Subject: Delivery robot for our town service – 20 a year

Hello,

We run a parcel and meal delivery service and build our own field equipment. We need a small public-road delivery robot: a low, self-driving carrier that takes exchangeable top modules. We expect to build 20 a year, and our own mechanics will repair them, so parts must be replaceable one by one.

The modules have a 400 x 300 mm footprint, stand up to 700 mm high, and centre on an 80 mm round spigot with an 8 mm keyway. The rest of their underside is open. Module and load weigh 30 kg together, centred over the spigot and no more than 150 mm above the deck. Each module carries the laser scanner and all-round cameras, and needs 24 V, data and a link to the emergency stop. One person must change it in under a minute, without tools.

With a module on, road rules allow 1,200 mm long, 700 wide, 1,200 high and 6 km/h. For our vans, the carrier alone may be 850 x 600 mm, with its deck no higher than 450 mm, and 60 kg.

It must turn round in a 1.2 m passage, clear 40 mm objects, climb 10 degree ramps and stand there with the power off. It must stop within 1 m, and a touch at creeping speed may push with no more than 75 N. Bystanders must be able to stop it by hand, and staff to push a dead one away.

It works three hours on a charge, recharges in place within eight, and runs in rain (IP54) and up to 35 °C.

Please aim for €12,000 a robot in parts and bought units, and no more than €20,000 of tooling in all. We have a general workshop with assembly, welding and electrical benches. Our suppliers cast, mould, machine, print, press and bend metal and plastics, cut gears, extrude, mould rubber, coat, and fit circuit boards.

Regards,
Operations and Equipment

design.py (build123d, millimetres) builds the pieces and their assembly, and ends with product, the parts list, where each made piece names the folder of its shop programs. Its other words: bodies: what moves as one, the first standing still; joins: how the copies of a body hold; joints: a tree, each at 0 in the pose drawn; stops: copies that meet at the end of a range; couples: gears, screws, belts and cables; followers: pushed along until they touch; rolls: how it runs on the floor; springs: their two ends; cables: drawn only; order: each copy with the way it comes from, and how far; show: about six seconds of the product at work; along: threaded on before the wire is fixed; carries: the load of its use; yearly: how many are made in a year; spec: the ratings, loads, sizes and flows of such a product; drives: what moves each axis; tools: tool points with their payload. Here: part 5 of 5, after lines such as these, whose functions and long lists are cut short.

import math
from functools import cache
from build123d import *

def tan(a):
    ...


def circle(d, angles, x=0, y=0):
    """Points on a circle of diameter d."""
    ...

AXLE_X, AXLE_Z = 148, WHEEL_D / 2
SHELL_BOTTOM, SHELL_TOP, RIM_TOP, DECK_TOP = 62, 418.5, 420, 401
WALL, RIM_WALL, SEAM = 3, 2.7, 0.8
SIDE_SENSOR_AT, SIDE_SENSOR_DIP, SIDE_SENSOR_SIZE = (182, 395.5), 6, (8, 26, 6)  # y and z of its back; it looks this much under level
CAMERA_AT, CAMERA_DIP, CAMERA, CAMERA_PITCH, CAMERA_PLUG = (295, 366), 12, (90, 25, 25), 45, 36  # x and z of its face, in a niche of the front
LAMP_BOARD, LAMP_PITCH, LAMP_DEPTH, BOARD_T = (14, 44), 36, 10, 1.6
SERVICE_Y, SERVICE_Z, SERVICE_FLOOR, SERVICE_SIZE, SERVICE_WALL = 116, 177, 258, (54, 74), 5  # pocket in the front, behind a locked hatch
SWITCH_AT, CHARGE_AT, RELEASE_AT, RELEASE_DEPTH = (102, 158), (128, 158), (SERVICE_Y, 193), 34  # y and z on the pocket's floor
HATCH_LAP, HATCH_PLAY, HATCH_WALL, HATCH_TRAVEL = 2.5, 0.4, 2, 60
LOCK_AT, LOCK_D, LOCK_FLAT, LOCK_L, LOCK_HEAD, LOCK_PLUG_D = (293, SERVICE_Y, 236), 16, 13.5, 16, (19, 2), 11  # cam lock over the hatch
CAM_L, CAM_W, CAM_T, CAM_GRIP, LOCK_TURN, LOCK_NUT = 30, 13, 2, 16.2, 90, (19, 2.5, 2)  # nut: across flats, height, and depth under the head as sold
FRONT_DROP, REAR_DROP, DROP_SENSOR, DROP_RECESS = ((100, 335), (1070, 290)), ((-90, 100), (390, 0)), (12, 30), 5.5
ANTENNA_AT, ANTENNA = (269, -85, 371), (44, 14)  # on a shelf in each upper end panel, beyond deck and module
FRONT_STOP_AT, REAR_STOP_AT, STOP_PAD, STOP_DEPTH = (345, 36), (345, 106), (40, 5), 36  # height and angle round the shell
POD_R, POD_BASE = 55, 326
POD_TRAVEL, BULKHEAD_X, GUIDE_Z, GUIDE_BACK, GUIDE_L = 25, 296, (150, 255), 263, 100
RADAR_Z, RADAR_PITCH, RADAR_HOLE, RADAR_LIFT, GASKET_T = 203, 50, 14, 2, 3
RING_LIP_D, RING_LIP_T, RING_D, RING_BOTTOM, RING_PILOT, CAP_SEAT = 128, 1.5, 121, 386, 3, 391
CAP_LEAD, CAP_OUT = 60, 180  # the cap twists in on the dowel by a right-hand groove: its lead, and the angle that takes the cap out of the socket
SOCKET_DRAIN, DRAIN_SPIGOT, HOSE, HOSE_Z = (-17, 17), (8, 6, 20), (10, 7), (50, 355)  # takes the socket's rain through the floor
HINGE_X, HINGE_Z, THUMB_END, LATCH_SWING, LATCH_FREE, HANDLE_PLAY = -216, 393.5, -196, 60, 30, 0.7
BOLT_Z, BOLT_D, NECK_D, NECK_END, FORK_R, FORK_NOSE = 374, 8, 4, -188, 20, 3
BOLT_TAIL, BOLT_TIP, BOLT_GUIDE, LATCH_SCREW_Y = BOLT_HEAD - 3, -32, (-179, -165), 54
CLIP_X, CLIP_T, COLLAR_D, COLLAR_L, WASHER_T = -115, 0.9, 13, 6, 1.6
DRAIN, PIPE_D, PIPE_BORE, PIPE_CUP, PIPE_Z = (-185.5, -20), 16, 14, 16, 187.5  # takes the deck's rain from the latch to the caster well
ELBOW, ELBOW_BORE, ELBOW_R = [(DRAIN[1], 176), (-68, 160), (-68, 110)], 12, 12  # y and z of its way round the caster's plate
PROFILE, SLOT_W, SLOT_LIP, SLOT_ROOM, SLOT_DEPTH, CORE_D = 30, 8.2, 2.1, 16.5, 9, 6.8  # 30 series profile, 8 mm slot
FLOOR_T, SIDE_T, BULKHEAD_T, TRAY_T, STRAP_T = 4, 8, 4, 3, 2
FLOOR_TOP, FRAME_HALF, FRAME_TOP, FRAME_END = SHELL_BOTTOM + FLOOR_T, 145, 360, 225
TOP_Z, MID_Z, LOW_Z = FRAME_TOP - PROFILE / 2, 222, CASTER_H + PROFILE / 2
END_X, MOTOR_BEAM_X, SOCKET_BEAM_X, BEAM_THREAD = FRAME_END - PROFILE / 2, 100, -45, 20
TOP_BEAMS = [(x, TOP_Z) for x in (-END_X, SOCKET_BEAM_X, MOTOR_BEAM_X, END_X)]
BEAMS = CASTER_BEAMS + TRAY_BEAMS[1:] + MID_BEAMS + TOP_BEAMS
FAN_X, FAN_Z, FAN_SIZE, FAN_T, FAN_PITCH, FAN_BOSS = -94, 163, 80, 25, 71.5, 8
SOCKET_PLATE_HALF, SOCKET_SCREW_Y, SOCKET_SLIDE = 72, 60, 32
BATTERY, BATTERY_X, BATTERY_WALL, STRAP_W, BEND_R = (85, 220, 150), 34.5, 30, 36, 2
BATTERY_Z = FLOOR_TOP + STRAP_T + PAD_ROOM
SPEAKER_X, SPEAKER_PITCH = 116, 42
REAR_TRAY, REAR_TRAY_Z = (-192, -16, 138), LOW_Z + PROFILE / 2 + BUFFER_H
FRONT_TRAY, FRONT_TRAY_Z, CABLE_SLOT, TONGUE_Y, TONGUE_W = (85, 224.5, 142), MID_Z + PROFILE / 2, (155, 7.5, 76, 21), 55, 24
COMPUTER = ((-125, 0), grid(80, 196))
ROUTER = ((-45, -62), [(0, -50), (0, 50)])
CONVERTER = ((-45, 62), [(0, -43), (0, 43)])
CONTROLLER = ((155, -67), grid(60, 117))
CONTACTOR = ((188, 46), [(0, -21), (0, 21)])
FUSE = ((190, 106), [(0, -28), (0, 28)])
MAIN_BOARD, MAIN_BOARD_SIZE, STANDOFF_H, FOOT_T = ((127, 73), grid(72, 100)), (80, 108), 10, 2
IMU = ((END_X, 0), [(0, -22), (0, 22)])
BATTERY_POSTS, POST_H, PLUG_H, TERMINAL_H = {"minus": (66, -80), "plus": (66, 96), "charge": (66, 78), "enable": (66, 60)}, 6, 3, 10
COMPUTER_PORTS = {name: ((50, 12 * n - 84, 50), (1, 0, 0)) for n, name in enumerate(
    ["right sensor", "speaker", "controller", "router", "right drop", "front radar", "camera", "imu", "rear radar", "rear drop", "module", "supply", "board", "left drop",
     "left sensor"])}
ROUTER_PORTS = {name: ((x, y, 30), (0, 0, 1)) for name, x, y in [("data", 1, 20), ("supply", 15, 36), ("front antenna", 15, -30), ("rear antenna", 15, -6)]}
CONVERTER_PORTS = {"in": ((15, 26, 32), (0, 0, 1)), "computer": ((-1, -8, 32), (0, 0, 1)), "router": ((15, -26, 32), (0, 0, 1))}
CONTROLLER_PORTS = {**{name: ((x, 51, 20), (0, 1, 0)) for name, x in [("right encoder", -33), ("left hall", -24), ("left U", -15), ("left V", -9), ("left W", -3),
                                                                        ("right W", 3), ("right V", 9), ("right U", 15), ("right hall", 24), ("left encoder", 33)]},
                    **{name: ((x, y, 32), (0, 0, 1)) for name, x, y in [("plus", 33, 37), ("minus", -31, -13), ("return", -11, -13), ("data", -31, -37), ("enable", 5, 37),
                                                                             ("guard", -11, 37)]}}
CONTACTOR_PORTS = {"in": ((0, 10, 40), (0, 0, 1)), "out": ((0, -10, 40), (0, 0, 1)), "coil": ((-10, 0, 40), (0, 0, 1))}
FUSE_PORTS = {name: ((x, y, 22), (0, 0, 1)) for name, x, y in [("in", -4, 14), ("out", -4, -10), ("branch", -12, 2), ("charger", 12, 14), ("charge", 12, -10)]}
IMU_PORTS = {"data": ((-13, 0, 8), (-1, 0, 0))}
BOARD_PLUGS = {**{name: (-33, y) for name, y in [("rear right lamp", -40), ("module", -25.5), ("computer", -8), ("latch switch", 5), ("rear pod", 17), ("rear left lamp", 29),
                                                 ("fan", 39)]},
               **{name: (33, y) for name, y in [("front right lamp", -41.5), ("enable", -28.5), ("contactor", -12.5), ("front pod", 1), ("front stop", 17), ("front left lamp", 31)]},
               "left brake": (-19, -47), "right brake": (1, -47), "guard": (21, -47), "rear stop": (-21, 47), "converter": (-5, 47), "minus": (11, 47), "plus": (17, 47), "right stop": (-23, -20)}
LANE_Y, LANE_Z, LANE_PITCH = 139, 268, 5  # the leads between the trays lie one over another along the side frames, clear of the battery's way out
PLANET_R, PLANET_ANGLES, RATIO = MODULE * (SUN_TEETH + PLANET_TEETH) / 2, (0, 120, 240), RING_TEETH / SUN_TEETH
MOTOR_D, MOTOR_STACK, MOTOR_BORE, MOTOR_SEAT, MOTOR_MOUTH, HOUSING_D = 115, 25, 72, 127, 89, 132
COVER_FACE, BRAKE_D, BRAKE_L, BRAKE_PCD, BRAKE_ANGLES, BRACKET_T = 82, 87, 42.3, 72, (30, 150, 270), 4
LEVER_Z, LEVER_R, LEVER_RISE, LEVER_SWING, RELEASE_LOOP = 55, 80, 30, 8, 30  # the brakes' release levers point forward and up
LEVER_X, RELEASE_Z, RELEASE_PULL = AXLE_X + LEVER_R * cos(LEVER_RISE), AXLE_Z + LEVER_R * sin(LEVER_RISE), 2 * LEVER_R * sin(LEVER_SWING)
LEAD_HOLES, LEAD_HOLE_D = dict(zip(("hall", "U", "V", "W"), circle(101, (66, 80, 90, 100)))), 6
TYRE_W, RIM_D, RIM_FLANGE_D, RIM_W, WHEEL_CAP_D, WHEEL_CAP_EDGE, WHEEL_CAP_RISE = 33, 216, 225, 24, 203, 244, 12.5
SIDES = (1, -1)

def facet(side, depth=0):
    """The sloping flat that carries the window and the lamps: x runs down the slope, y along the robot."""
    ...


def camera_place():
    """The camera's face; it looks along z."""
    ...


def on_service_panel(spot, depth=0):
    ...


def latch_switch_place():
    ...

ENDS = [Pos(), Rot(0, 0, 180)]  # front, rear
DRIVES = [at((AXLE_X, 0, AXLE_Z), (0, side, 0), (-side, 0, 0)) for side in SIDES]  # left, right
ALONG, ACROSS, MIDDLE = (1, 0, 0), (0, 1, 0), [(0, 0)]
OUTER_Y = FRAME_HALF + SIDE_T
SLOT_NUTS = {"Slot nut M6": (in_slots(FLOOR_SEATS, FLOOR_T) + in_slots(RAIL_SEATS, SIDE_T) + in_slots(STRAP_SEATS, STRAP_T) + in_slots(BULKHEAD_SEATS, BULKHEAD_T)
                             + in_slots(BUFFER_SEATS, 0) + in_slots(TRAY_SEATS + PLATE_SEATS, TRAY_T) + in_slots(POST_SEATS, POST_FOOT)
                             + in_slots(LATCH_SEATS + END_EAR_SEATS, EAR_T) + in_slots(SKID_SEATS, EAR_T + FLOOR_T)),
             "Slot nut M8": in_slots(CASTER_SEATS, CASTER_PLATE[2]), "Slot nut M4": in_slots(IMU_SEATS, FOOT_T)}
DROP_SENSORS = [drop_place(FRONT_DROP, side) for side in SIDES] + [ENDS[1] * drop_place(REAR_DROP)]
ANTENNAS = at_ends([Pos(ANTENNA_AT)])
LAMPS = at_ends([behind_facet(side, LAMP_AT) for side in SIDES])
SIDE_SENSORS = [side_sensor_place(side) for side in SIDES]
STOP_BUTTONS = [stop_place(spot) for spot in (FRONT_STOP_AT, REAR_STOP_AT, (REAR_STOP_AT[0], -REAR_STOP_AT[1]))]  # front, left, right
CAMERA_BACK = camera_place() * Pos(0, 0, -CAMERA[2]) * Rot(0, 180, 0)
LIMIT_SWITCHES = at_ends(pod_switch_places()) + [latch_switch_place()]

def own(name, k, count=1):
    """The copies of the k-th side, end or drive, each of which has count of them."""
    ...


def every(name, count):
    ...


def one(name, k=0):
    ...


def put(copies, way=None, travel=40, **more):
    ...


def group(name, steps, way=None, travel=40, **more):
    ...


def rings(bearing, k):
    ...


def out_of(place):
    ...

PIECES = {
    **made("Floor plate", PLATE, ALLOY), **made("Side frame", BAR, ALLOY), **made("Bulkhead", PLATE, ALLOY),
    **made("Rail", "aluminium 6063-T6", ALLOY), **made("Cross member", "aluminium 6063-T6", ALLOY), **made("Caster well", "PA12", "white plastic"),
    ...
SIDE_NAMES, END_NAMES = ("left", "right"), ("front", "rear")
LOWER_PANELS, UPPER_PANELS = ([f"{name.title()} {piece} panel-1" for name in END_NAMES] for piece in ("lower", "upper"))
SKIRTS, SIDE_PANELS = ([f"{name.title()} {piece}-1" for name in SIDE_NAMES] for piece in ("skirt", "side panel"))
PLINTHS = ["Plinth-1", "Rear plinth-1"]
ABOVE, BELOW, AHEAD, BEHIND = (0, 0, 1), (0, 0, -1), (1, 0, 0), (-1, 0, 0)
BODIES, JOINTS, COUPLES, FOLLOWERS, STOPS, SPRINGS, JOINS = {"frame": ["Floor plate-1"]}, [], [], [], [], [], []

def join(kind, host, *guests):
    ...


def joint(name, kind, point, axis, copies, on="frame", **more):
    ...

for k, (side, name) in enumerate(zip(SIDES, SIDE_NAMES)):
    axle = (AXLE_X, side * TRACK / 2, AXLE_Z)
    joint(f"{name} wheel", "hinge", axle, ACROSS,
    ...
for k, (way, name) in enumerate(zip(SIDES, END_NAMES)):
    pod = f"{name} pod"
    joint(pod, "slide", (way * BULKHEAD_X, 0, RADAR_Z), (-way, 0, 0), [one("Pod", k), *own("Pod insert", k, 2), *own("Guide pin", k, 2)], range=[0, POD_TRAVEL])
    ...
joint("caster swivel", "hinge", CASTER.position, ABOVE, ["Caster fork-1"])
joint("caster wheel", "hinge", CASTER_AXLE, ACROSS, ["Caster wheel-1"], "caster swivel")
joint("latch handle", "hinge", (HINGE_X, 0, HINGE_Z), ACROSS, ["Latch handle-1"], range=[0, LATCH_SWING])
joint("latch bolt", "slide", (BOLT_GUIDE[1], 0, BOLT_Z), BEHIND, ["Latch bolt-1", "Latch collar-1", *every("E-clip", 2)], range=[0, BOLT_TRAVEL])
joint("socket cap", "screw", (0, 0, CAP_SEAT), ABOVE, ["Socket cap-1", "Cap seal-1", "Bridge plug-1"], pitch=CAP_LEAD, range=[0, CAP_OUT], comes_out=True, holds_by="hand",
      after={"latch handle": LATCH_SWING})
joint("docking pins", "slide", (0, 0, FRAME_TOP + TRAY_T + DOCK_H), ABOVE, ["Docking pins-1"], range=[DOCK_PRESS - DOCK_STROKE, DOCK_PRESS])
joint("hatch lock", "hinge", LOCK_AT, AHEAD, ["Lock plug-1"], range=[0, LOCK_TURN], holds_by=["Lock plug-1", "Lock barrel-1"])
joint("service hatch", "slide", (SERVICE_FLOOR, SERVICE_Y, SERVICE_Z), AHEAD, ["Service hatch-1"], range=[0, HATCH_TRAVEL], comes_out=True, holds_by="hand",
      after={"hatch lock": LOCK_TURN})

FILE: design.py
joint("brake release", "slide", (SERVICE_FLOOR, *RELEASE_AT), AHEAD, ["Release knob-1"], range=[0, RELEASE_PULL], holds_by=["Release knob-1", "Release barrel-1"],
      after={"hatch lock": LOCK_TURN, "service hatch": HATCH_TRAVEL})
FOLLOWERS.append({"joint": "docking pins", "between": ["Docking pins-1", "Bridge plug-1"], "toward": 1})
FOLLOWERS.append({"joint": "latch bolt", "between": ["Latch bolt-1", "Latch handle-1"], "toward": -1})
STOPS += [{"joint": "latch handle", "at": 0, "between": ["Latch handle-1", "Latch housing-1"]},
          {"joint": "latch handle", "at": LATCH_SWING, "between": ["Latch handle-1", "Latch housing-1"]},
          {"joint": "latch bolt", "at": 0, "between": ["E-clip-2", "Latch housing-1"]}]
SPRINGS.append({"copy": "Latch spring-1", "from": ["frame", [BOLT_GUIDE[1] + WASHER_T, 0, BOLT_Z]], "to": ["latch bolt", [CLIP_X - COLLAR_L, 0, BOLT_Z]]})
join("press", "Side frame-1", *every("Member pin", len(BEAMS)))
join("press", one("Cross member", BEAMS.index((MOTOR_BEAM_X, TOP_Z))), "Datum dowel-1")
join("glue", "Caster well-1", "Drain pipe-1")
join("press", "Air box-1", "Filter mat-1", *own("Duct insert", 0, 2))
join("press", "Outlet hood-1", *own("Duct insert", 1, 2))
join("glue", "Outlet hood-1", "Outlet mat-1")
join("press", LOWER_PANELS[0], "Chin insert-1")
join("press", PLINTHS[1], "Chin insert-2", "Chin insert-3")
join("glue", UPPER_PANELS[0], *every("Drop sensor", 2))
join("glue", LOWER_PANELS[1], "Drop sensor-3")
join("press", "Caster well-1", *every("Well insert", 4))
join("press", "Battery tray-1", *every("Tray stud", 4))
join("glue", "Battery tray-1", *every("Battery pad", 2))
join("glue", "Front tray-1", "Slot liner-1")
join("press", "Charge socket-1", "Charge cap-1")
join("press", "Rear tray-1", *own("Clinch nut", 0, 8))
join("press", "Front tray-1", *own("Clinch nut", 1, 8), *every("Standoff", 4))
join("press", "Latch housing-1", *every("Hinge pin", 2), *every("Detent insert", 2))
join("glue", "Latch housing-1", "Gutter seal-1")
join("snap", "Latch bolt-1", *every("E-clip", 2))
join("press", "Socket-1", "Socket key-1")
# The socket's foot and the docking connector's flange are bedded in sealant, so that the drain is the only way out.
join("glue", "Socket plate-1", "Socket-1", "Docking connector-1", "Drain spigot-1")
join("press", "Drain spigot-1", "Drain hose-1")
join("glue", "Socket cap-1", "Cap seal-1", "Bridge plug-1")
join("glue", "Rim-1", "Rim seal-1")
# Rim and ring are bedded in soft sealant, which can be cut: the ring's lip holds the deck down, and the deck holds the rim.
# The deck ring goes in last, on the robot: its pilot finds the socket, and the lid has by then centred itself on its seal.
join("glue", "Deck-1", "Rim-1", "Deck ring-1")


# ---------------------------------------------------------------- order of assembly
def with_nuts(profile, way, inside):
    """A profile, and the slot nuts that slide into it from one end."""
    nuts = [one(name, n) for name, places in SLOT_NUTS.items() for n, place in enumerate(places) if inside(place.position)]
    return [put(profile)] + [put(nuts, way, 2 * FRAME_HALF)] * bool(nuts)


def rail_steps(k):
    steps = with_nuts(one("Rail", k), BEHIND, lambda p: p.Z < FLOOR_TOP + PROFILE and p.Y * SIDES[k] > 0)
    return group(f"{SIDE_NAMES[k]} rail", steps, ABOVE) + [put(own("Floor screw", k, 3), BELOW)]


def frame_screws(k, beams):
    return put([one("Frame screw", k * len(BEAMS) + BEAMS.index(beam)) for beam in beams], (0, SIDES[k], 0))


def beam_steps(beams, way, travel):
    """Each cross member is pinned and screwed to the left frame."""
    steps = []
    for x, z in beams:
        n = BEAMS.index((x, z))
        steps += group(f"cross member {n + 1}", with_nuts(one("Cross member", n), ACROSS, lambda p: max(abs(p.X - x), abs(p.Z - z)) < PROFILE / 2), way, travel)
        steps += [put(one("Member pin", n), ACROSS), frame_screws(0, [(x, z)])]
    return steps


def drive_steps(k):
    name, out, into = SIDE_NAMES[k], (0, SIDES[k], 0), (0, -SIDES[k], 0)
    keyway = (-SIDES[k], 0, 0)
    rotor = [put(one("Sun shaft", k)), put(one("Rotor key", k), keyway, 10), put(one("Rotor hub", k), into, 120), put(one("Motor rotor", k), out, 130),
             put(rings("Front bearing", k), out, 95), put(rings("Back bearing", k), into, 85), put(one("Brake key", k), keyway, 10)]
    flange = [put(one("Hub flange", k)), put(one("Hub seal", k), into, 15), put(rings("Hub bearing", k), out, 25), put(one("Flange O-ring", k), out, 10)]
    cover = [put(one("Hub cover", k)), put(one("Hub shim", k), into, 30), put(rings("Stub bearing", k), into, 30), put(one("Cover O-ring", k), into, 10)]
    carrier = [put(one("Planet carrier", k)), put(own("Planet pin", k, 3), out, 20), put(own("Pin screw", k, 3), into, 20)]
    steps = [put(one("Side frame", k)), put(one("Motor housing", k), into, 70), put(own("Housing screw", k, 6), out), put(one("Motor stator", k), into, 60),
             put(one("Motor shim", k), into, 70),
             *group(f"{name} rotor shaft", rotor, into, 150), put(one("End cover", k), into, 90), put(own("End cover screw", k, 4), into),
             put([one("Brake body", k), one("Brake disc", k), one("Brake seal", k), one("Release lever", k)], into, 75), put(one("Brake circlip", k), into, 45),
             put(one("Encoder bracket", k), into), put(own("Brake screw", k, 3), into, 70),
             put([one("Encoder ring", k), one("Encoder reader", k)], into), put(one("Encoder set screw", k), keyway, 10), put(own("Reader screw", k, 2), into, 20),
             put(one("Arch seal", k), out), *group(f"{name} hub flange", flange, out, 50), put(own("Carrier dowel", k, 2), out),
             *group(f"{name} carrier", carrier, out), put(own("Carrier screw", k, 4), out)]
    for n in range(3 * k, 3 * k + 3):
        steps += group(f"planet {n + 1}", [put(one("Planet", n)), put(rings("Planet bearing", n), out, 15)], out, 25)
    steps += [put(own("Planet spacer", k, 3), out, 15), put(one("Stub plate", k), out, 15), put(own("Stub screw", k, 3), out), put(one("Ring gear", k), out, 50),
              *group(f"{name} hub cover", cover, out), put(own("Hub screw", k, 6), out, 60)]
    return group(f"{name} drive", steps, out, 160) + [put(own("Rail screw", k, 3), out)]


def wheel_steps(k):
    out = (0, SIDES[k], 0)
    steps = [put(one("Wheel", k)), put(one("Tyre", k), out), put(one("Rim ring", k), out), put(own("Rim ring screw", k, 6), out)]
    return group(f"{SIDE_NAMES[k]} road wheel", steps, out, 60) + [put(own("Wheel screw", k, 6), out), put(one("Wheel cap", k), out)]


def bulkhead_steps(k):
    out, into = (SIDES[k], 0, 0), (-SIDES[k], 0, 0)
    return group(f"{END_NAMES[k]} bulkhead", [put(one("Bulkhead", k)), put(one("Window liner", k), into, 10)], out) + [put(own("Bulkhead screw", k, 4), out)]


def stop_steps(k):
    outward = out_of(STOP_BUTTONS[k])
    return [put(one("Stop button", k), outward, 45), put(one("Stop nut", k), [-v for v in outward])]


def end_panel_steps(k):
    name, out, into = END_NAMES[k], (SIDES[k], 0, 0), (-SIDES[k], 0, 0)
    lower, upper = [put(LOWER_PANELS[k]), put(own("Lug insert", k, 2), BELOW, 12)], [put(UPPER_PANELS[k]), put(one("Antenna", k), into, 60)]
    drops = [put(one("Drop sensor", n), out_of(place)) for n, place in enumerate(DROP_SENSORS)]
    if name == "front":
        lower += [put("Chin insert-1", BELOW, 12), put(["Release barrel-1", "Release knob-1"], out, 90), put("Main switch-1", out, 90), put("Charge socket-1", into, 20),
                  put(every("Panel nut", 2), into), put("Panel nut-3", out), put("Charge cap-1", out), put("Service hatch-1", out, HATCH_TRAVEL),
                  put("Lock barrel-1", out), put("Lock nut-1", into), put("Lock plug-1", into, turn={"at": list(LOCK_AT), "axis": list(AHEAD), "angle": LOCK_TURN})]
        upper += [put("Camera-1", out_of(camera_place()), 45), put(every("Camera screw", 2), out_of(CAMERA_BACK), 20), *stop_steps(0), *drops[:2]]
    else:
        lower += drops[2:]
    for n in (2 * k, 2 * k + 1):
        inward = out_of(LAMPS[n])
        upper += [put(one("Lamp board", n), inward, 15), put(own("Lamp screw", n, 2), inward, 15), put(one("Amber lens", n ^ 1), [-v for v in inward], 15)]
    return [*group(f"{name} lower end", lower, out, 140), put(own("Lug screw", k, 2), BELOW), *group(f"{name} upper end", upper, out, 180),
            put(own("Upper panel washer", k, 2), ABOVE, 70), put(own("Upper panel screw", k, 2), ABOVE, 70)]


def side_panel_steps(k):
    name, out, looks = SIDE_NAMES[k], (0, SIDES[k], 0), out_of(SIDE_SENSORS[k])
    inward, washers, screws = [-v for v in looks], own("Side panel washer", k, 4), own("Side panel screw", k, 4)
    skirt = [put(SKIRTS[k]), put(own("Skirt insert", k, 3), BELOW, 12), put(one("Bracket insert", k), ABOVE, 12)]
    panel = [put(SIDE_PANELS[k]), put(one("Side sensor", k), inward, 15), put(own("Side sensor screw", k, 2), inward, 15),
             put(one("Side window", k), out_of(facet(SIDES[k]).location), 15), *stop_steps(k + 1)]
    return [*group(f"{name} lower side", skirt, out, 110), put(own("Skirt screw", k, 3), BELOW), *group(f"{name} side", panel, out, 110),
            put(washers[3], out, 70), put(screws[3], out, 70), put(washers[:3], ABOVE, 290), put(screws[:3], ABOVE, 290)]

def pod_steps(k):
    """With the lid off, two screws from inside and the chin screws from below free the whole bumper."""
    name, out, into, beside = END_NAMES[k], (SIDES[k], 0, 0), (-SIDES[k], 0, 0), (0, SIDES[k], 0)
    inserts, chin = ([], ["Chin screw-1"]) if name == "front" else ([put(["Chin insert-2", "Chin insert-3"], BELOW, 12)], ["Chin screw-2", "Chin screw-3"])
    steps = [put(PLINTHS[k]), *inserts, put(own("Plinth insert", k, 2), into, 12), put(own("Inner guide bush", k, 2), into, 12), put(own("Outer guide bush", k, 2), out, 12),
             put(own("Proximity switch", k, 2), into, 15), put(own("Switch screw", k, 4), beside, 20),
             put(one("Radar gasket", k), out, 50), put(one("Radar", k), out, 50), put(own("Radar screw", k, 2), out, 50), put(one("Pod bezel", k), out, 45),
             put(own("Pod spring", k, 2), out, 50), *group(f"{name} pod shell", [put(one("Pod", k)), put(own("Pod insert", k, 2), into, 50)], out, 60),
             put(own("Guide pin", k, 2), into, 150)]
    return group(f"{name} bumper", steps, out, 120) + [put(own("Plinth screw", k, 2), path=[[-60 * SIDES[k], 0, 0], [0, 0, 140]]), put(chin, BELOW, 100)]


LAST_BEAMS = TOP_BEAMS[1:3]
FIRST_BEAMS = [beam for beam in BEAMS if beam not in LAST_BEAMS]
ORDER = [
    put("Floor plate-1"), put("Speaker-1", ABOVE), put(every("Speaker screw", 4), BELOW), put(every("Speaker nut", 4), ABOVE),
    *group("well", [put("Caster well-1"), put(every("Well insert", 4), BELOW, 12)], ABOVE), put(every("Well screw", 4), BELOW),
    *group("air inlet", [put("Air box-1"), put(own("Duct insert", 0, 2), BELOW, 12), put("Filter mat-1", BELOW), put("Fan-1", ABOVE), put(every("Fan screw", 4), ABOVE)],
           ABOVE, 150), put("Splash plate-1", BELOW), put(every("Splash screw", 2), BELOW),
    *group("air outlet", [put("Outlet hood-1"), put(own("Duct insert", 1, 2), BELOW, 12), put("Outlet mat-1", AHEAD)], ABOVE), put(every("Hood screw", 2), BELOW),
    *group("battery seat", [put("Battery tray-1"), put(every("Tray stud", 4), ABOVE), put(every("Battery pad", 2), ABOVE)], ABOVE), put(every("Tray nut", 4), BELOW),
    *rail_steps(0), *rail_steps(1), put(every("Skid", 2), BELOW), put(every("Skid screw", 4), BELOW),
    *drive_steps(0), *beam_steps(FIRST_BEAMS, (0, -1, 0), 2 * OUTER_Y), *drive_steps(1), frame_screws(1, FIRST_BEAMS),
    put(["Caster plate-1", "Caster fork-1", "Caster wheel-1"], BELOW, 120), put(every("Caster screw", 4), BELOW, 110),
    *bulkhead_steps(0), *bulkhead_steps(1),
    *end_panel_steps(0), *end_panel_steps(1), *pod_steps(0), *pod_steps(1),
    put("Battery-1", ABOVE, 360), put("Battery strap-1", ABOVE, 340), put(every("Strap screw", 2), ABOVE, 340), put(every("Rubber buffer", 4), ABOVE, 260),
    *group("rear electronics", [put("Rear tray-1"), put(own("Clinch nut", 0, 8), BELOW), put(["Computer-1", "Router-1", "Converter-1"], ABOVE),
                                put(own("Unit screw", 0, 8), ABOVE)], ABOVE, 230), put(every("Buffer screw", 4), ABOVE, 230),
    *group("front electronics", [put("Front tray-1"), put(own("Clinch nut", 1, 8) + every("Standoff", 4), BELOW), put("Slot liner-1", ABOVE),
                                 put(["Drive controller-1", "Contactor-1", "Main fuse-1", "Main board-1"], ABOVE),
                                 put(own("Unit screw", 1, 8) + every("Board screw", 4), ABOVE)], path=[[-4.2, 0, 0], [0, 0, 16], [-32, 0, 0], [0, 0, 190]]),
    put(every("Tray screw", 2), ABOVE, 200),
    # The right frame's upper screws are tightened only after the last two members have gone in.
    *beam_steps(LAST_BEAMS, ABOVE, 90), frame_screws(1, LAST_BEAMS), *side_panel_steps(0), *side_panel_steps(1), put("Drain pipe-1", ABOVE, 280),
    *group("latch", [put("Latch housing-1"), *[put(one("Detent insert", k), (0, side, 0), 15) for k, side in enumerate(SIDES)],
                     put("Proximity switch-5", ACROSS, 15), put(own("Switch screw", 4, 2), ACROSS, 20), put("Bolt O-ring-1", AHEAD, 60),
                     put("Latch bolt-1", AHEAD, 120), put("E-clip-2", ABOVE), put("Bolt washer-1", AHEAD, 150), put("Latch spring-1", AHEAD, 150),
                     put("Latch collar-1", AHEAD, 100), put("E-clip-1", ABOVE), put("Latch handle-1", ABOVE),
                     *[put(copies, (0, side, 0), 25) for k, side in enumerate(SIDES) for copies in (one("Hinge pin", k), [one("Detent body", k), one("Detent ball", k)])],
                     put("Gutter seal-1", ABOVE)], ABOVE, 90),
    put(every("Latch washer", 2), path=[[12, 0, 0], [0, 0, 60]]), put(every("Latch screw", 2), ABOVE, 70), put("Datum dowel-1", ABOVE),
    *group("module socket", [put("Socket plate-1"), put("Socket-1", ABOVE), put(every("Socket screw", 4), BELOW), put("Socket key-1", AHEAD, 20),
                             put(["Docking connector-1", "Docking pins-1"], ABOVE, 50), put("Socket nut-1", BELOW), put("Drain spigot-1", BELOW)],
           path=[[SOCKET_SLIDE, 0, 0], [0, 0, 90]]),
    put(every("Socket plate screw", 4), ABOVE), put("Drain hose-1", BELOW, 310),
    put(every("Deck post", 8) + ["Inertial sensor-1"], ABOVE, 70), put(every("Post screw", 8) + every("Inertial sensor screw", 2), ABOVE, 70),
    *group("lid", [put("Rim-1"), put("Rim seal-1", BELOW), put("Deck-1", ABOVE)], ABOVE), put("Deck ring-1", ABOVE), put(every("Deck ring screw", 4), ABOVE),
    *group("blanking cap", [put("Socket cap-1"), put(["Cap seal-1", "Bridge plug-1"], BELOW)], ABOVE, 60, lead=CAP_LEAD, at=[0, 0, CAP_SEAT],
           aside={copy: [-9, 0, 0] for copy in BODIES["latch bolt"]}),
    *wheel_steps(0), *wheel_steps(1),
]


# ---------------------------------------------------------------- cables
def terminals():
    """Where each cable ends, by unit and socket."""
    ends = {f"battery {name}": Vector(x, y, BATTERY_Z + BATTERY[2] + POST_H) for name, (x, y) in BATTERY_POSTS.items()}
    for unit, (middle, _), z, ports in [("computer", COMPUTER, REAR_TRAY_Z + TRAY_T, COMPUTER_PORTS), ("router", ROUTER, REAR_TRAY_Z + TRAY_T, ROUTER_PORTS),
                                        ("converter", CONVERTER, REAR_TRAY_Z + TRAY_T, CONVERTER_PORTS), ("controller", CONTROLLER, FRONT_TRAY_Z + TRAY_T, CONTROLLER_PORTS),
                                        ("contactor", CONTACTOR, FRONT_TRAY_Z + TRAY_T, CONTACTOR_PORTS), ("fuse", FUSE, FRONT_TRAY_Z + TRAY_T, FUSE_PORTS),
                                        ("imu", IMU, FRAME_TOP, IMU_PORTS)]:
        ends |= {f"{unit} {name}": Vector(*middle, z) + Vector(point) + Vector(way) * PLUG_H for name, (point, way) in ports.items()}
    ends |= {f"board {name}": Vector(*MAIN_BOARD[0], FRONT_TRAY_Z + STANDOFF_H + BOARD_T) + Vector(spot) for name, spot in BOARD_PLUGS.items()}
    ends |= {f"board {name}": ends[f"board {name}"] + Vector(0, 0, TERMINAL_H) for name in ("plus", "minus")}
    ends |= {f"board {end} {switch} switch": ends[f"board {end} pod"] + Vector(0, y, 0) for end in END_NAMES for switch, y in (("high", 2.2), ("low", -2.2))}
    ends |= {f"board {name}": ends["board contactor"] + Vector(0, y, 0) for name, y in (("coil", 2), ("precharge", -4))}
    places = {"fan": Pos(FAN_X, FAN_SIZE / 2, FAN_Z + FAN_T / 2), "speaker": Pos(SPEAKER_X, 0, FLOOR_TOP + 32), "latch switch": latch_switch_place() * Pos(23, 0, 2),
              "main switch": on_service_panel(SWITCH_AT, 25) * Pos(0, 7), "charge socket": on_service_panel(CHARGE_AT, WALL + 12),
              "camera": camera_place() * Pos(-CAMERA_PLUG, 0, -CAMERA[2]), "module data": Pos(-4, 0, FRAME_TOP + TRAY_T - 16), "module power": Pos(4, 0, FRAME_TOP + TRAY_T - 16),
              "rear drop": DROP_SENSORS[2] * Pos(0, 0, -DROP_SENSOR[1]), "right stop": STOP_BUTTONS[2] * Pos(-10, 0, 6 - STOP_DEPTH)}
    for k, (drive, side, end) in enumerate(zip(DRIVES, SIDE_NAMES, END_NAMES)):
        places |= {f"{side} {name}": drive * Pos(*spot, MOTOR_SEAT - MOTOR_STACK - 7.7) for name, spot in LEAD_HOLES.items()}
        places |= {f"{side} brake": drive * Pos(SIDES[k] * BRAKE_D / 2, 0, 48), f"{side} encoder": drive * Pos(-15, 41.4, 30),
                   f"{side} sensor": SIDE_SENSORS[k] * Pos(-SIDE_SENSOR_SIZE[0] / 2, 0, 3), f"{end} stop": STOP_BUTTONS[k] * Pos(-10, 0, 6 - STOP_DEPTH),
                   f"{end} radar": ENDS[k] * Pos(BULKHEAD_X + RADAR_LIFT, 0, RADAR_Z + 1), f"{end} antenna": ANTENNAS[k] * Pos(-ANTENNA[0] / 2, 0, 3),
                   f"{side} drop": DROP_SENSORS[k] * Pos(0, DROP_SENSOR[0] / 2, 5 - DROP_SENSOR[1]),
                   f"{end} low switch": LIMIT_SWITCHES[2 * k] * Pos(16, -5, 2), f"{end} high switch": LIMIT_SWITCHES[2 * k + 1] * Pos(17, 5, 2)}
        places |= {f"{end} {SIDE_NAMES[n ^ k]} lamp": LAMPS[2 * k + n] * Pos(0, 0, BOARD_T) for n in (0, 1)}
    return ends | {name: place.position for name, place in places.items()}


TERMINALS = terminals()


def lead(d, colour, start, *route):
    """A cable from one terminal to another, in straight runs between its corners, with bends of three diameters and more."""
    corners = [TERMINALS[start], *map(Vector, route[:-1]), TERMINALS[route[-1]]]
    ways = [(b - a).normalized() for a, b in zip(corners, corners[1:])]
    points = [(corners[0], ways[0])]
    for corner, before, after in zip(corners[1:], ways, ways[1:]):
        reach = {3: 10, 4: 14, 6: 20}[d] * tan(before.get_angle(after) / 2)
        points += [(corner - before * reach, before), (corner + after * reach, after)]
    points.append((corners[-1], ways[-1]))
    apart = [here for here, after in zip(points, points[1:]) if (after[0] - here[0]).length > 1.5] + points[-1:]
    return {"d": d, "finish": f"{colour} rubber", "through": [["frame", [round(v, 1) for v in point], [round(v, 3) for v in way]] for point, way in apart]}


def over(terminal, *z):
    """The corner that lies straight over or under a terminal."""
    return TERMINALS[terminal].X, TERMINALS[terminal].Y, *z


def lane_lead(d, colour, start, side, level, x0, x1, *route):
    """A cable that rises from its socket to its level, and passes the battery along a side frame from x0 to x1. A corner without a height stays at that level."""
    socket, z = TERMINALS[start], LANE_Z + level * LANE_PITCH
    rise = [(x0, socket.Y, socket.Z), (x0, socket.Y, z)] if start.startswith("computer") else [over(start, z)]
    return lead(d, colour, start, *rise, (x0, side * LANE_Y, z), (x1, side * LANE_Y, z), *[(*corner, z)[:3] for corner in route[:-1]], route[-1])


def motor_lead(d, colour, name, y):
    """From the controller down through the tray's slot at y, and over the brake into the end cover."""
    socket, end = TERMINALS[f"controller {name}"], TERMINALS[name]
    return lead(d, colour, f"controller {name}", (socket.X, y, socket.Z), (socket.X, y, 215), (end.X, math.copysign(70, end.Y), end.Z), name)


def release_cable(d, colour, *levers):
    """The sheath ends on the right brake's lever and the wire on the left one's, so that a pull draws the two together with equal force.
    The sheath passes over the left lever and under the right one, and comes back in a free loop that follows its lever."""
    (y, z), back, x, low, bend = RELEASE_AT, SERVICE_FLOOR - RELEASE_DEPTH, LEVER_X + 2, RELEASE_Z - 2 * RELEASE_LOOP, 28
    (y1, z1), (y2, z2) = circle(2 * RELEASE_LOOP, (225, 135), -LEVER_Z - 5, RELEASE_Z - RELEASE_LOOP)
    points = [("brake release", (back + 3, y, z), BEHIND), ("frame", (back, y, z), BEHIND), ("frame", (back - bend, y - bend, z), (0, -1, 0)),
              ("frame", (back - bend, LEVER_Z, z), (0, -1, 0)), ("frame", (back - bend / 2 - 4, 0, (z + low) / 2), (0.3, -1, -1.3)),
              ("frame", (x, -LEVER_Z, low), (0, -1, 0)), ("frame", (x, y1 + RELEASE_PULL / 4, z1), (0, -1, 1)), ("right release lever", (LEVER_X, y2, z2), (0, 1, 1)),
              *[(f"{name} release lever", (LEVER_X, y, RELEASE_Z), ACROSS) for name, y in zip(SIDE_NAMES[::-1], levers)]]
    return {"d": d, "finish": colour, "through": [[body, [round(v, 1) for v in point], [round(v, 3) for v in Vector(way).normalized()]] for body, point, way in points]}


# Rails
#   24 V, 60 A peak: battery, 50 A fuse, contactor, drive controller. The main switch wakes the battery's BMS.
#   Precharge, 1.2 A: from the main board's 23.5 ohm to the contactor's outlet; the contactor closes only on a charged link.
#   Charging, 5 A: charge socket, 7.5 A fuse, the battery's charge port, which is dead until the charger's plug bridges the socket's third pin.
#   24 V, 6 A: 10 A fuse, main board, converter. On the board: 3 A fuse for brakes, contactor coil and precharge, 1 A for switches, relays, lamps, fan and the
#   controller's logic, and 2 A for the module and the stop loops, which are switched off while the socket is empty.
#   12 V, 10 A: converter to computer and router.   5 V: the main board's regulator for its watchdog; the computer's USB for camera, radars, side, drop and inertial sensors.
# Motors: the drive controller's two stages, 15 A rated and 30 A peak, each by three single cores of 2.5 mm2, a Hall lead and an encoder lead.
# Brakes, 0.85 A each, and the contactor's coil: outputs of the main board, fed through both stop relays. Each brake's lead also brings back its release switch,
#   and the robot does not drive while the T-handle is pulled. Both brake plugs have the same pin-out.
# Stop chain, two channels, stop category 1: each runs through one contact of all three stop buttons, and through the module's buttons or the cap's bridge plug.
#   When either opens, the controller ramps down, by the enable lead: 0.56 m from 6 km/h on the level, 0.5 m from 4 km/h down 10 degrees. One second after the
#   button, the force-guided relays switch off torque, contactor and brake coils. The watchdog can drop them at once. Computer, router and controller logic stay on.
# Pods: each one's two switches go, by the guard lead, to the controller's safe-direction inputs, which stop the wheels and then allow only 0.2 m/s away from it.
#   The watchdog checks that against the motors' Hall lines. Nothing bridges a pod. From 0.2 m/s the pod sinks 3 mm to its switches, 2 in their delay and 8 in
#   the ramp, or 17 down 10 degrees: 13 to 22 of its 25 mm. The pods are the last guard: camera, radars and side sensors slow the robot to 0.2 m/s near anything.
# The front drop sensors see the road 920 ahead of the tyres and 65 outside them; with 0.1 s of delay the robot stops from 6 km/h in 720. The rear one sees the
#   road 170 behind the caster; the robot backs only at 0.2 m/s, over ground that it has just driven.
# The two antennas look past the deck and the module, one forward and one back; each has a twin coaxial lead to the router.
# The laser scanner, the all-round cameras and more stop buttons ride on the module, and come in by the docking connector.
# Only the battery's own leads and the docking connector's, which leave with the socket plate, cross the battery's way out. The drain hose is pulled off first.
# Each lead carries both poles, but for the supply and phase cores. Plugs and the ties that hold the leads to the frame are left out
CABLES = [
    # supply
    lead(6, "red", "battery plus", over("battery plus", 318), over("fuse in", 318), "fuse in"),
    lead(6, "red", "fuse out", over("fuse out", 304), over("contactor in", 304), "contactor in"),
    lead(6, "red", "contactor out", over("contactor out", 304), over("controller plus", 304), "controller plus"),
    lead(6, "black", "battery minus", over("battery minus", 296), over("controller minus", 296), "controller minus"),
    lead(4, "black", "converter computer", over("converter computer", 258), "computer supply"),
    lead(3, "black", "converter router", over("converter router", 253), over("router supply", 253), "router supply"),
    lead(3, "red", "fuse branch", over("fuse branch", 279), over("board plus", 279), "board plus"),
    lead(3, "black", "controller return", over("controller return", 294), over("board minus", 294), "board minus"),
    lead(3, "black", "main switch", over("main switch", 313), (190, 106, 313), over("battery enable", 313), "battery enable"),
    lead(4, "black", "charge socket", (229, *CHARGE_AT), (229, CHARGE_AT[0], 284), over("fuse charger", 284), "fuse charger"),
    lead(4, "black", "fuse charge", over("fuse charge", 323), over("battery charge", 323), "battery charge"),
    # motors and brakes
    *[motor_lead(4, "orange", f"{side} {phase}", 8) for side in SIDE_NAMES for phase in "UVW"],
    *[motor_lead(3, "grey", f"{side} hall", 2) for side in SIDE_NAMES],
    lead(3, "grey", "controller left encoder", (188, 2, 260), (188, 2, 190), over("left encoder", 190), "left encoder"),
    lead(3, "grey", "controller right encoder", (122, 1, 260), (122, 1, 215), over("right encoder", 195), "right encoder"),
    lead(3, "black", "board left brake", over("board left brake", 276), (122, 11, 276), (122, 11, 198), (92, 48, 178), (92, 48, AXLE_Z), "left brake"),
    lead(3, "black", "board right brake", over("board right brake", 282), (126, 6, 282), (126, 6, 188), (92, -48, 178), (92, -48, AXLE_Z), "right brake"),
    release_cable(5, "black rubber", -LEVER_Z - 2.5), release_cable(1.5, "steel", -LEVER_Z, LEVER_Z),
    # main board
    lead(3, "black", "board coil", over("board coil", 296), over("contactor coil", 296), "contactor coil"),
    lead(3, "red", "board precharge", over("board precharge", 286), (172, 36, 286), "contactor out"),
    lead(4, "yellow", "board guard", over("board guard", 289), over("controller guard", 289), "controller guard"),
    lead(4, "yellow", "board enable", over("board enable", 289), over("controller enable", 289), "controller enable"),
    lead(4, "yellow", "board front stop", over("board front stop", 290), (200, 78, 290), (216, 107, 296), (246, 110, 298), over("front stop", 302), "front stop"),
    lead(3, "black", "board front left lamp", over("board front left lamp", 300), (176, 174, 300), (176, 174, 387), "front left lamp"),
    lead(3, "black", "board front right lamp", over("board front right lamp", 280), (176, 18, 280), (176, -174, 280), (176, -174, 387), "front right lamp"),
    lane_lead(3, "black", "board fan", 1, -1, 82, FAN_X, (FAN_X, FRAME_HALF - 3.5, REAR_TRAY_Z + 10), (FAN_X, FRAME_HALF - 3.5, TERMINALS["fan"].Z), "fan"),
    lead(3, "yellow", "board front high switch", over("board front high switch", 272), (216, 76, 272), (216, -12, 272), (240, -12, 272), (240, -12, 238), "front high switch"),
    lead(3, "yellow", "board front low switch", over("board front low switch", 266), (212, 72, 266), (212, -12, 266), (234, -12, 266), (234, -12, 166), "front low switch"),
    lead(4, "black", "board module", over("board module", 304), over("module power", 304), "module power"),
    lane_lead(3, "black", "board rear left lamp", 1, 0, 82, -176, (-176, 174), (-176, 174, 387), "rear left lamp"),
    lane_lead(4, "black", "board converter", 1, 1, 98, -30, over("converter in"), "converter in"),
    lane_lead(3, "yellow", "board rear high switch", 1, 2, 82, -200, (-200, 12, 272), (-240, 12, 272), (-240, 12, 238), "rear high switch"),
    lane_lead(3, "yellow", "board rear low switch", 1, 3, 82, -190, (-190, 12, 266), (-234, 12, 266), (-234, 12, 166), "rear low switch"),
    lane_lead(3, "yellow", "board latch switch", 1, 4, 82, -118, (-118, 100), (-118, 60, 326), over("latch switch", 326), "latch switch"),
    lane_lead(3, "grey", "board computer", 1, 5, 82, -56, (-56, 60), (-56, 60, 258), "computer board"),
    lane_lead(4, "yellow", "board rear stop", 1, 6, 82, TERMINALS["rear stop"].X, over("rear stop"), "rear stop"),
    lane_lead(3, "black", "board rear right lamp", -1, 0, 82, -176, (-176, -174), (-176, -174, 387), "rear right lamp"),
    lane_lead(4, "yellow", "board right stop", -1, 1, 82, TERMINALS["right stop"].X, over("right stop"), "right stop"),
    # computer
    lead(4, "blue", "computer router", over("router data", 258), "router data"),
    lead(4, "blue", "computer module", (-52, 36, 258), (-52, 36, 316), (-30, 0, 316), over("module data", 316), "module data"),
    lane_lead(3, "black", "computer speaker", -1, 2, -60, 81, (81, -14), (81, -14, 120), over("speaker", 120), "speaker"),
    lane_lead(3, "grey", "computer controller", -1, 4, -60, 124, over("controller data"), "controller data"),
    lane_lead(3, "grey", "computer right drop", -1, 5, -60, 236, over("right drop", 306), "right drop"),
    lane_lead(3, "grey", "computer left drop", 1, 8, -62, 236, (250, 100), over("left drop"), "left drop"),
    lane_lead(3, "grey", "computer front radar", -1, 6, -60, 208, (208, 12, 281), (241, 12, 281), (241, 12, 204), (270, 0, 204), "front radar"),
    lane_lead(3, "grey", "computer camera", -1, 7, -60, 170, (170, -CAMERA_PLUG), (170, -CAMERA_PLUG, 376), (248, -CAMERA_PLUG, 376), "camera"),
    lane_lead(3, "grey", "computer imu", -1, 8, -60, 150, (150, 0), (150, 0, 368), "imu data"),
    lead(3, "grey", "computer rear radar", (-60, 12, 258), (-60, 12, 312), (-180, 0, 312), (-212, -12, 281), (-241, -12, 281), (-241, -12, 204), (-270, 0, 204), "rear radar"),
    lead(3, "grey", "computer rear drop", (-60, 24, 258), (-60, 24, 306), (-170, 24, 306), (-210, 112, 306), (-236, 112, 306), (-236, 118, 131), "rear drop"),
    lane_lead(4, "black", "router front antenna", -1, 9, -30, 180, (180, -85), (180, -85, TERMINALS["front antenna"].Z), "front antenna"),
    lead(4, "black", "router rear antenna", over("router rear antenna", 322), (-90, -68, 322), (-180, 85, 322), (-180, 85, TERMINALS["rear antenna"].Z), "rear antenna"),
    *[lead(3, "grey", f"computer {name} sensor", (-50, side * 84, 258), (-50, side * 120, 258), (0, side * 120, 258), over(f"{name} sensor", 258), f"{name} sensor")
      for side, name in zip(SIDES, SIDE_NAMES)],
]

product = {
    "name": "Small public-road delivery robot",
    "yearly": 20,
    "pieces": PIECES,
    "bodies": BODIES,
    "joins": JOINS,
    "joints": JOINTS,
    "stops": STOPS,
    "couples": COUPLES,
    "springs": SPRINGS,
    "followers": FOLLOWERS,
    "rolls": {"along": list(AHEAD), "wheels": [["left wheel", "Tyre-1"], ["right wheel", "Tyre-2"], ["caster wheel", "Caster wheel-1"]]},
    # 4.3 N m at 15 A and 8.5 N m at 30 A, through 5 to 1 at 90 %; 116 rpm is 6 km/h.
    "drives": [{"joint": f"{name} wheel", "by": [one("Motor stator", k), one("Motor rotor", k)], "rated": round(4.3 * RATIO * 0.9), "peak": round(8.5 * RATIO * 0.9),
                "speed": 695, "brake": True} for k, name in enumerate(SIDE_NAMES)],
    "tools": [{"on": "Deck-1", "at": [0, 0, DECK_TOP], "payload_kg": 30}],
    "carries": [{"on": ["Deck-1"], "newtons": 300}],
    "cables": CABLES,
    "order": ORDER,
    "show": [{"light": True, "seconds": 0.3}, {"move": {"roll": 700}, "seconds": 1.8}, {"move": {"front pod": POD_TRAVEL / 2}, "seconds": 0.3},
             {"move": {"front pod": 0, "caster swivel": 180}, "seconds": 0.6}, {"move": {"roll": 0}, "seconds": 1.6},
             {"move": {"rear pod": POD_TRAVEL / 2}, "seconds": 0.3}, {"move": {"rear pod": 0, "latch handle": LATCH_SWING, "hatch lock": LOCK_TURN}, "seconds": 0.6},
             {"move": {"socket cap": CAP_OUT, "service hatch": HATCH_TRAVEL}, "seconds": 0.6}, {"move": {"brake release": RELEASE_PULL}, "seconds": 0.3}],
    # IP54: rim, gutter, bolt and socket are sealed against rain, and gutter and socket drain to the road. The air's inlet and outlet are hooded and filtered.
    # The upright seams are lapped and drain at the floor, so the units and the brakes are bought sealed and the boards are varnished.
    "spec": {"size": [2 * (POD_BASE + POD_R), 2 * (WHEEL_CAP_EDGE + WHEEL_CAP_RISE), RIM_TOP], "grams": 50000, "volts": 24, "watts": 150, "ip": 54, "run_hours": 3,
             "flows": [{"of": "water", "bar": 0, "in": [*SOCKET_DRAIN, FRAME_TOP], "out": [*SOCKET_DRAIN, HOSE_Z[0] + 3], "bore": 5},
                       {"of": "water", "bar": 0, "in": [*DRAIN, FRAME_TOP], "out": [DRAIN[0], ELBOW[-1][0], 130], "bore": 10}]},
}
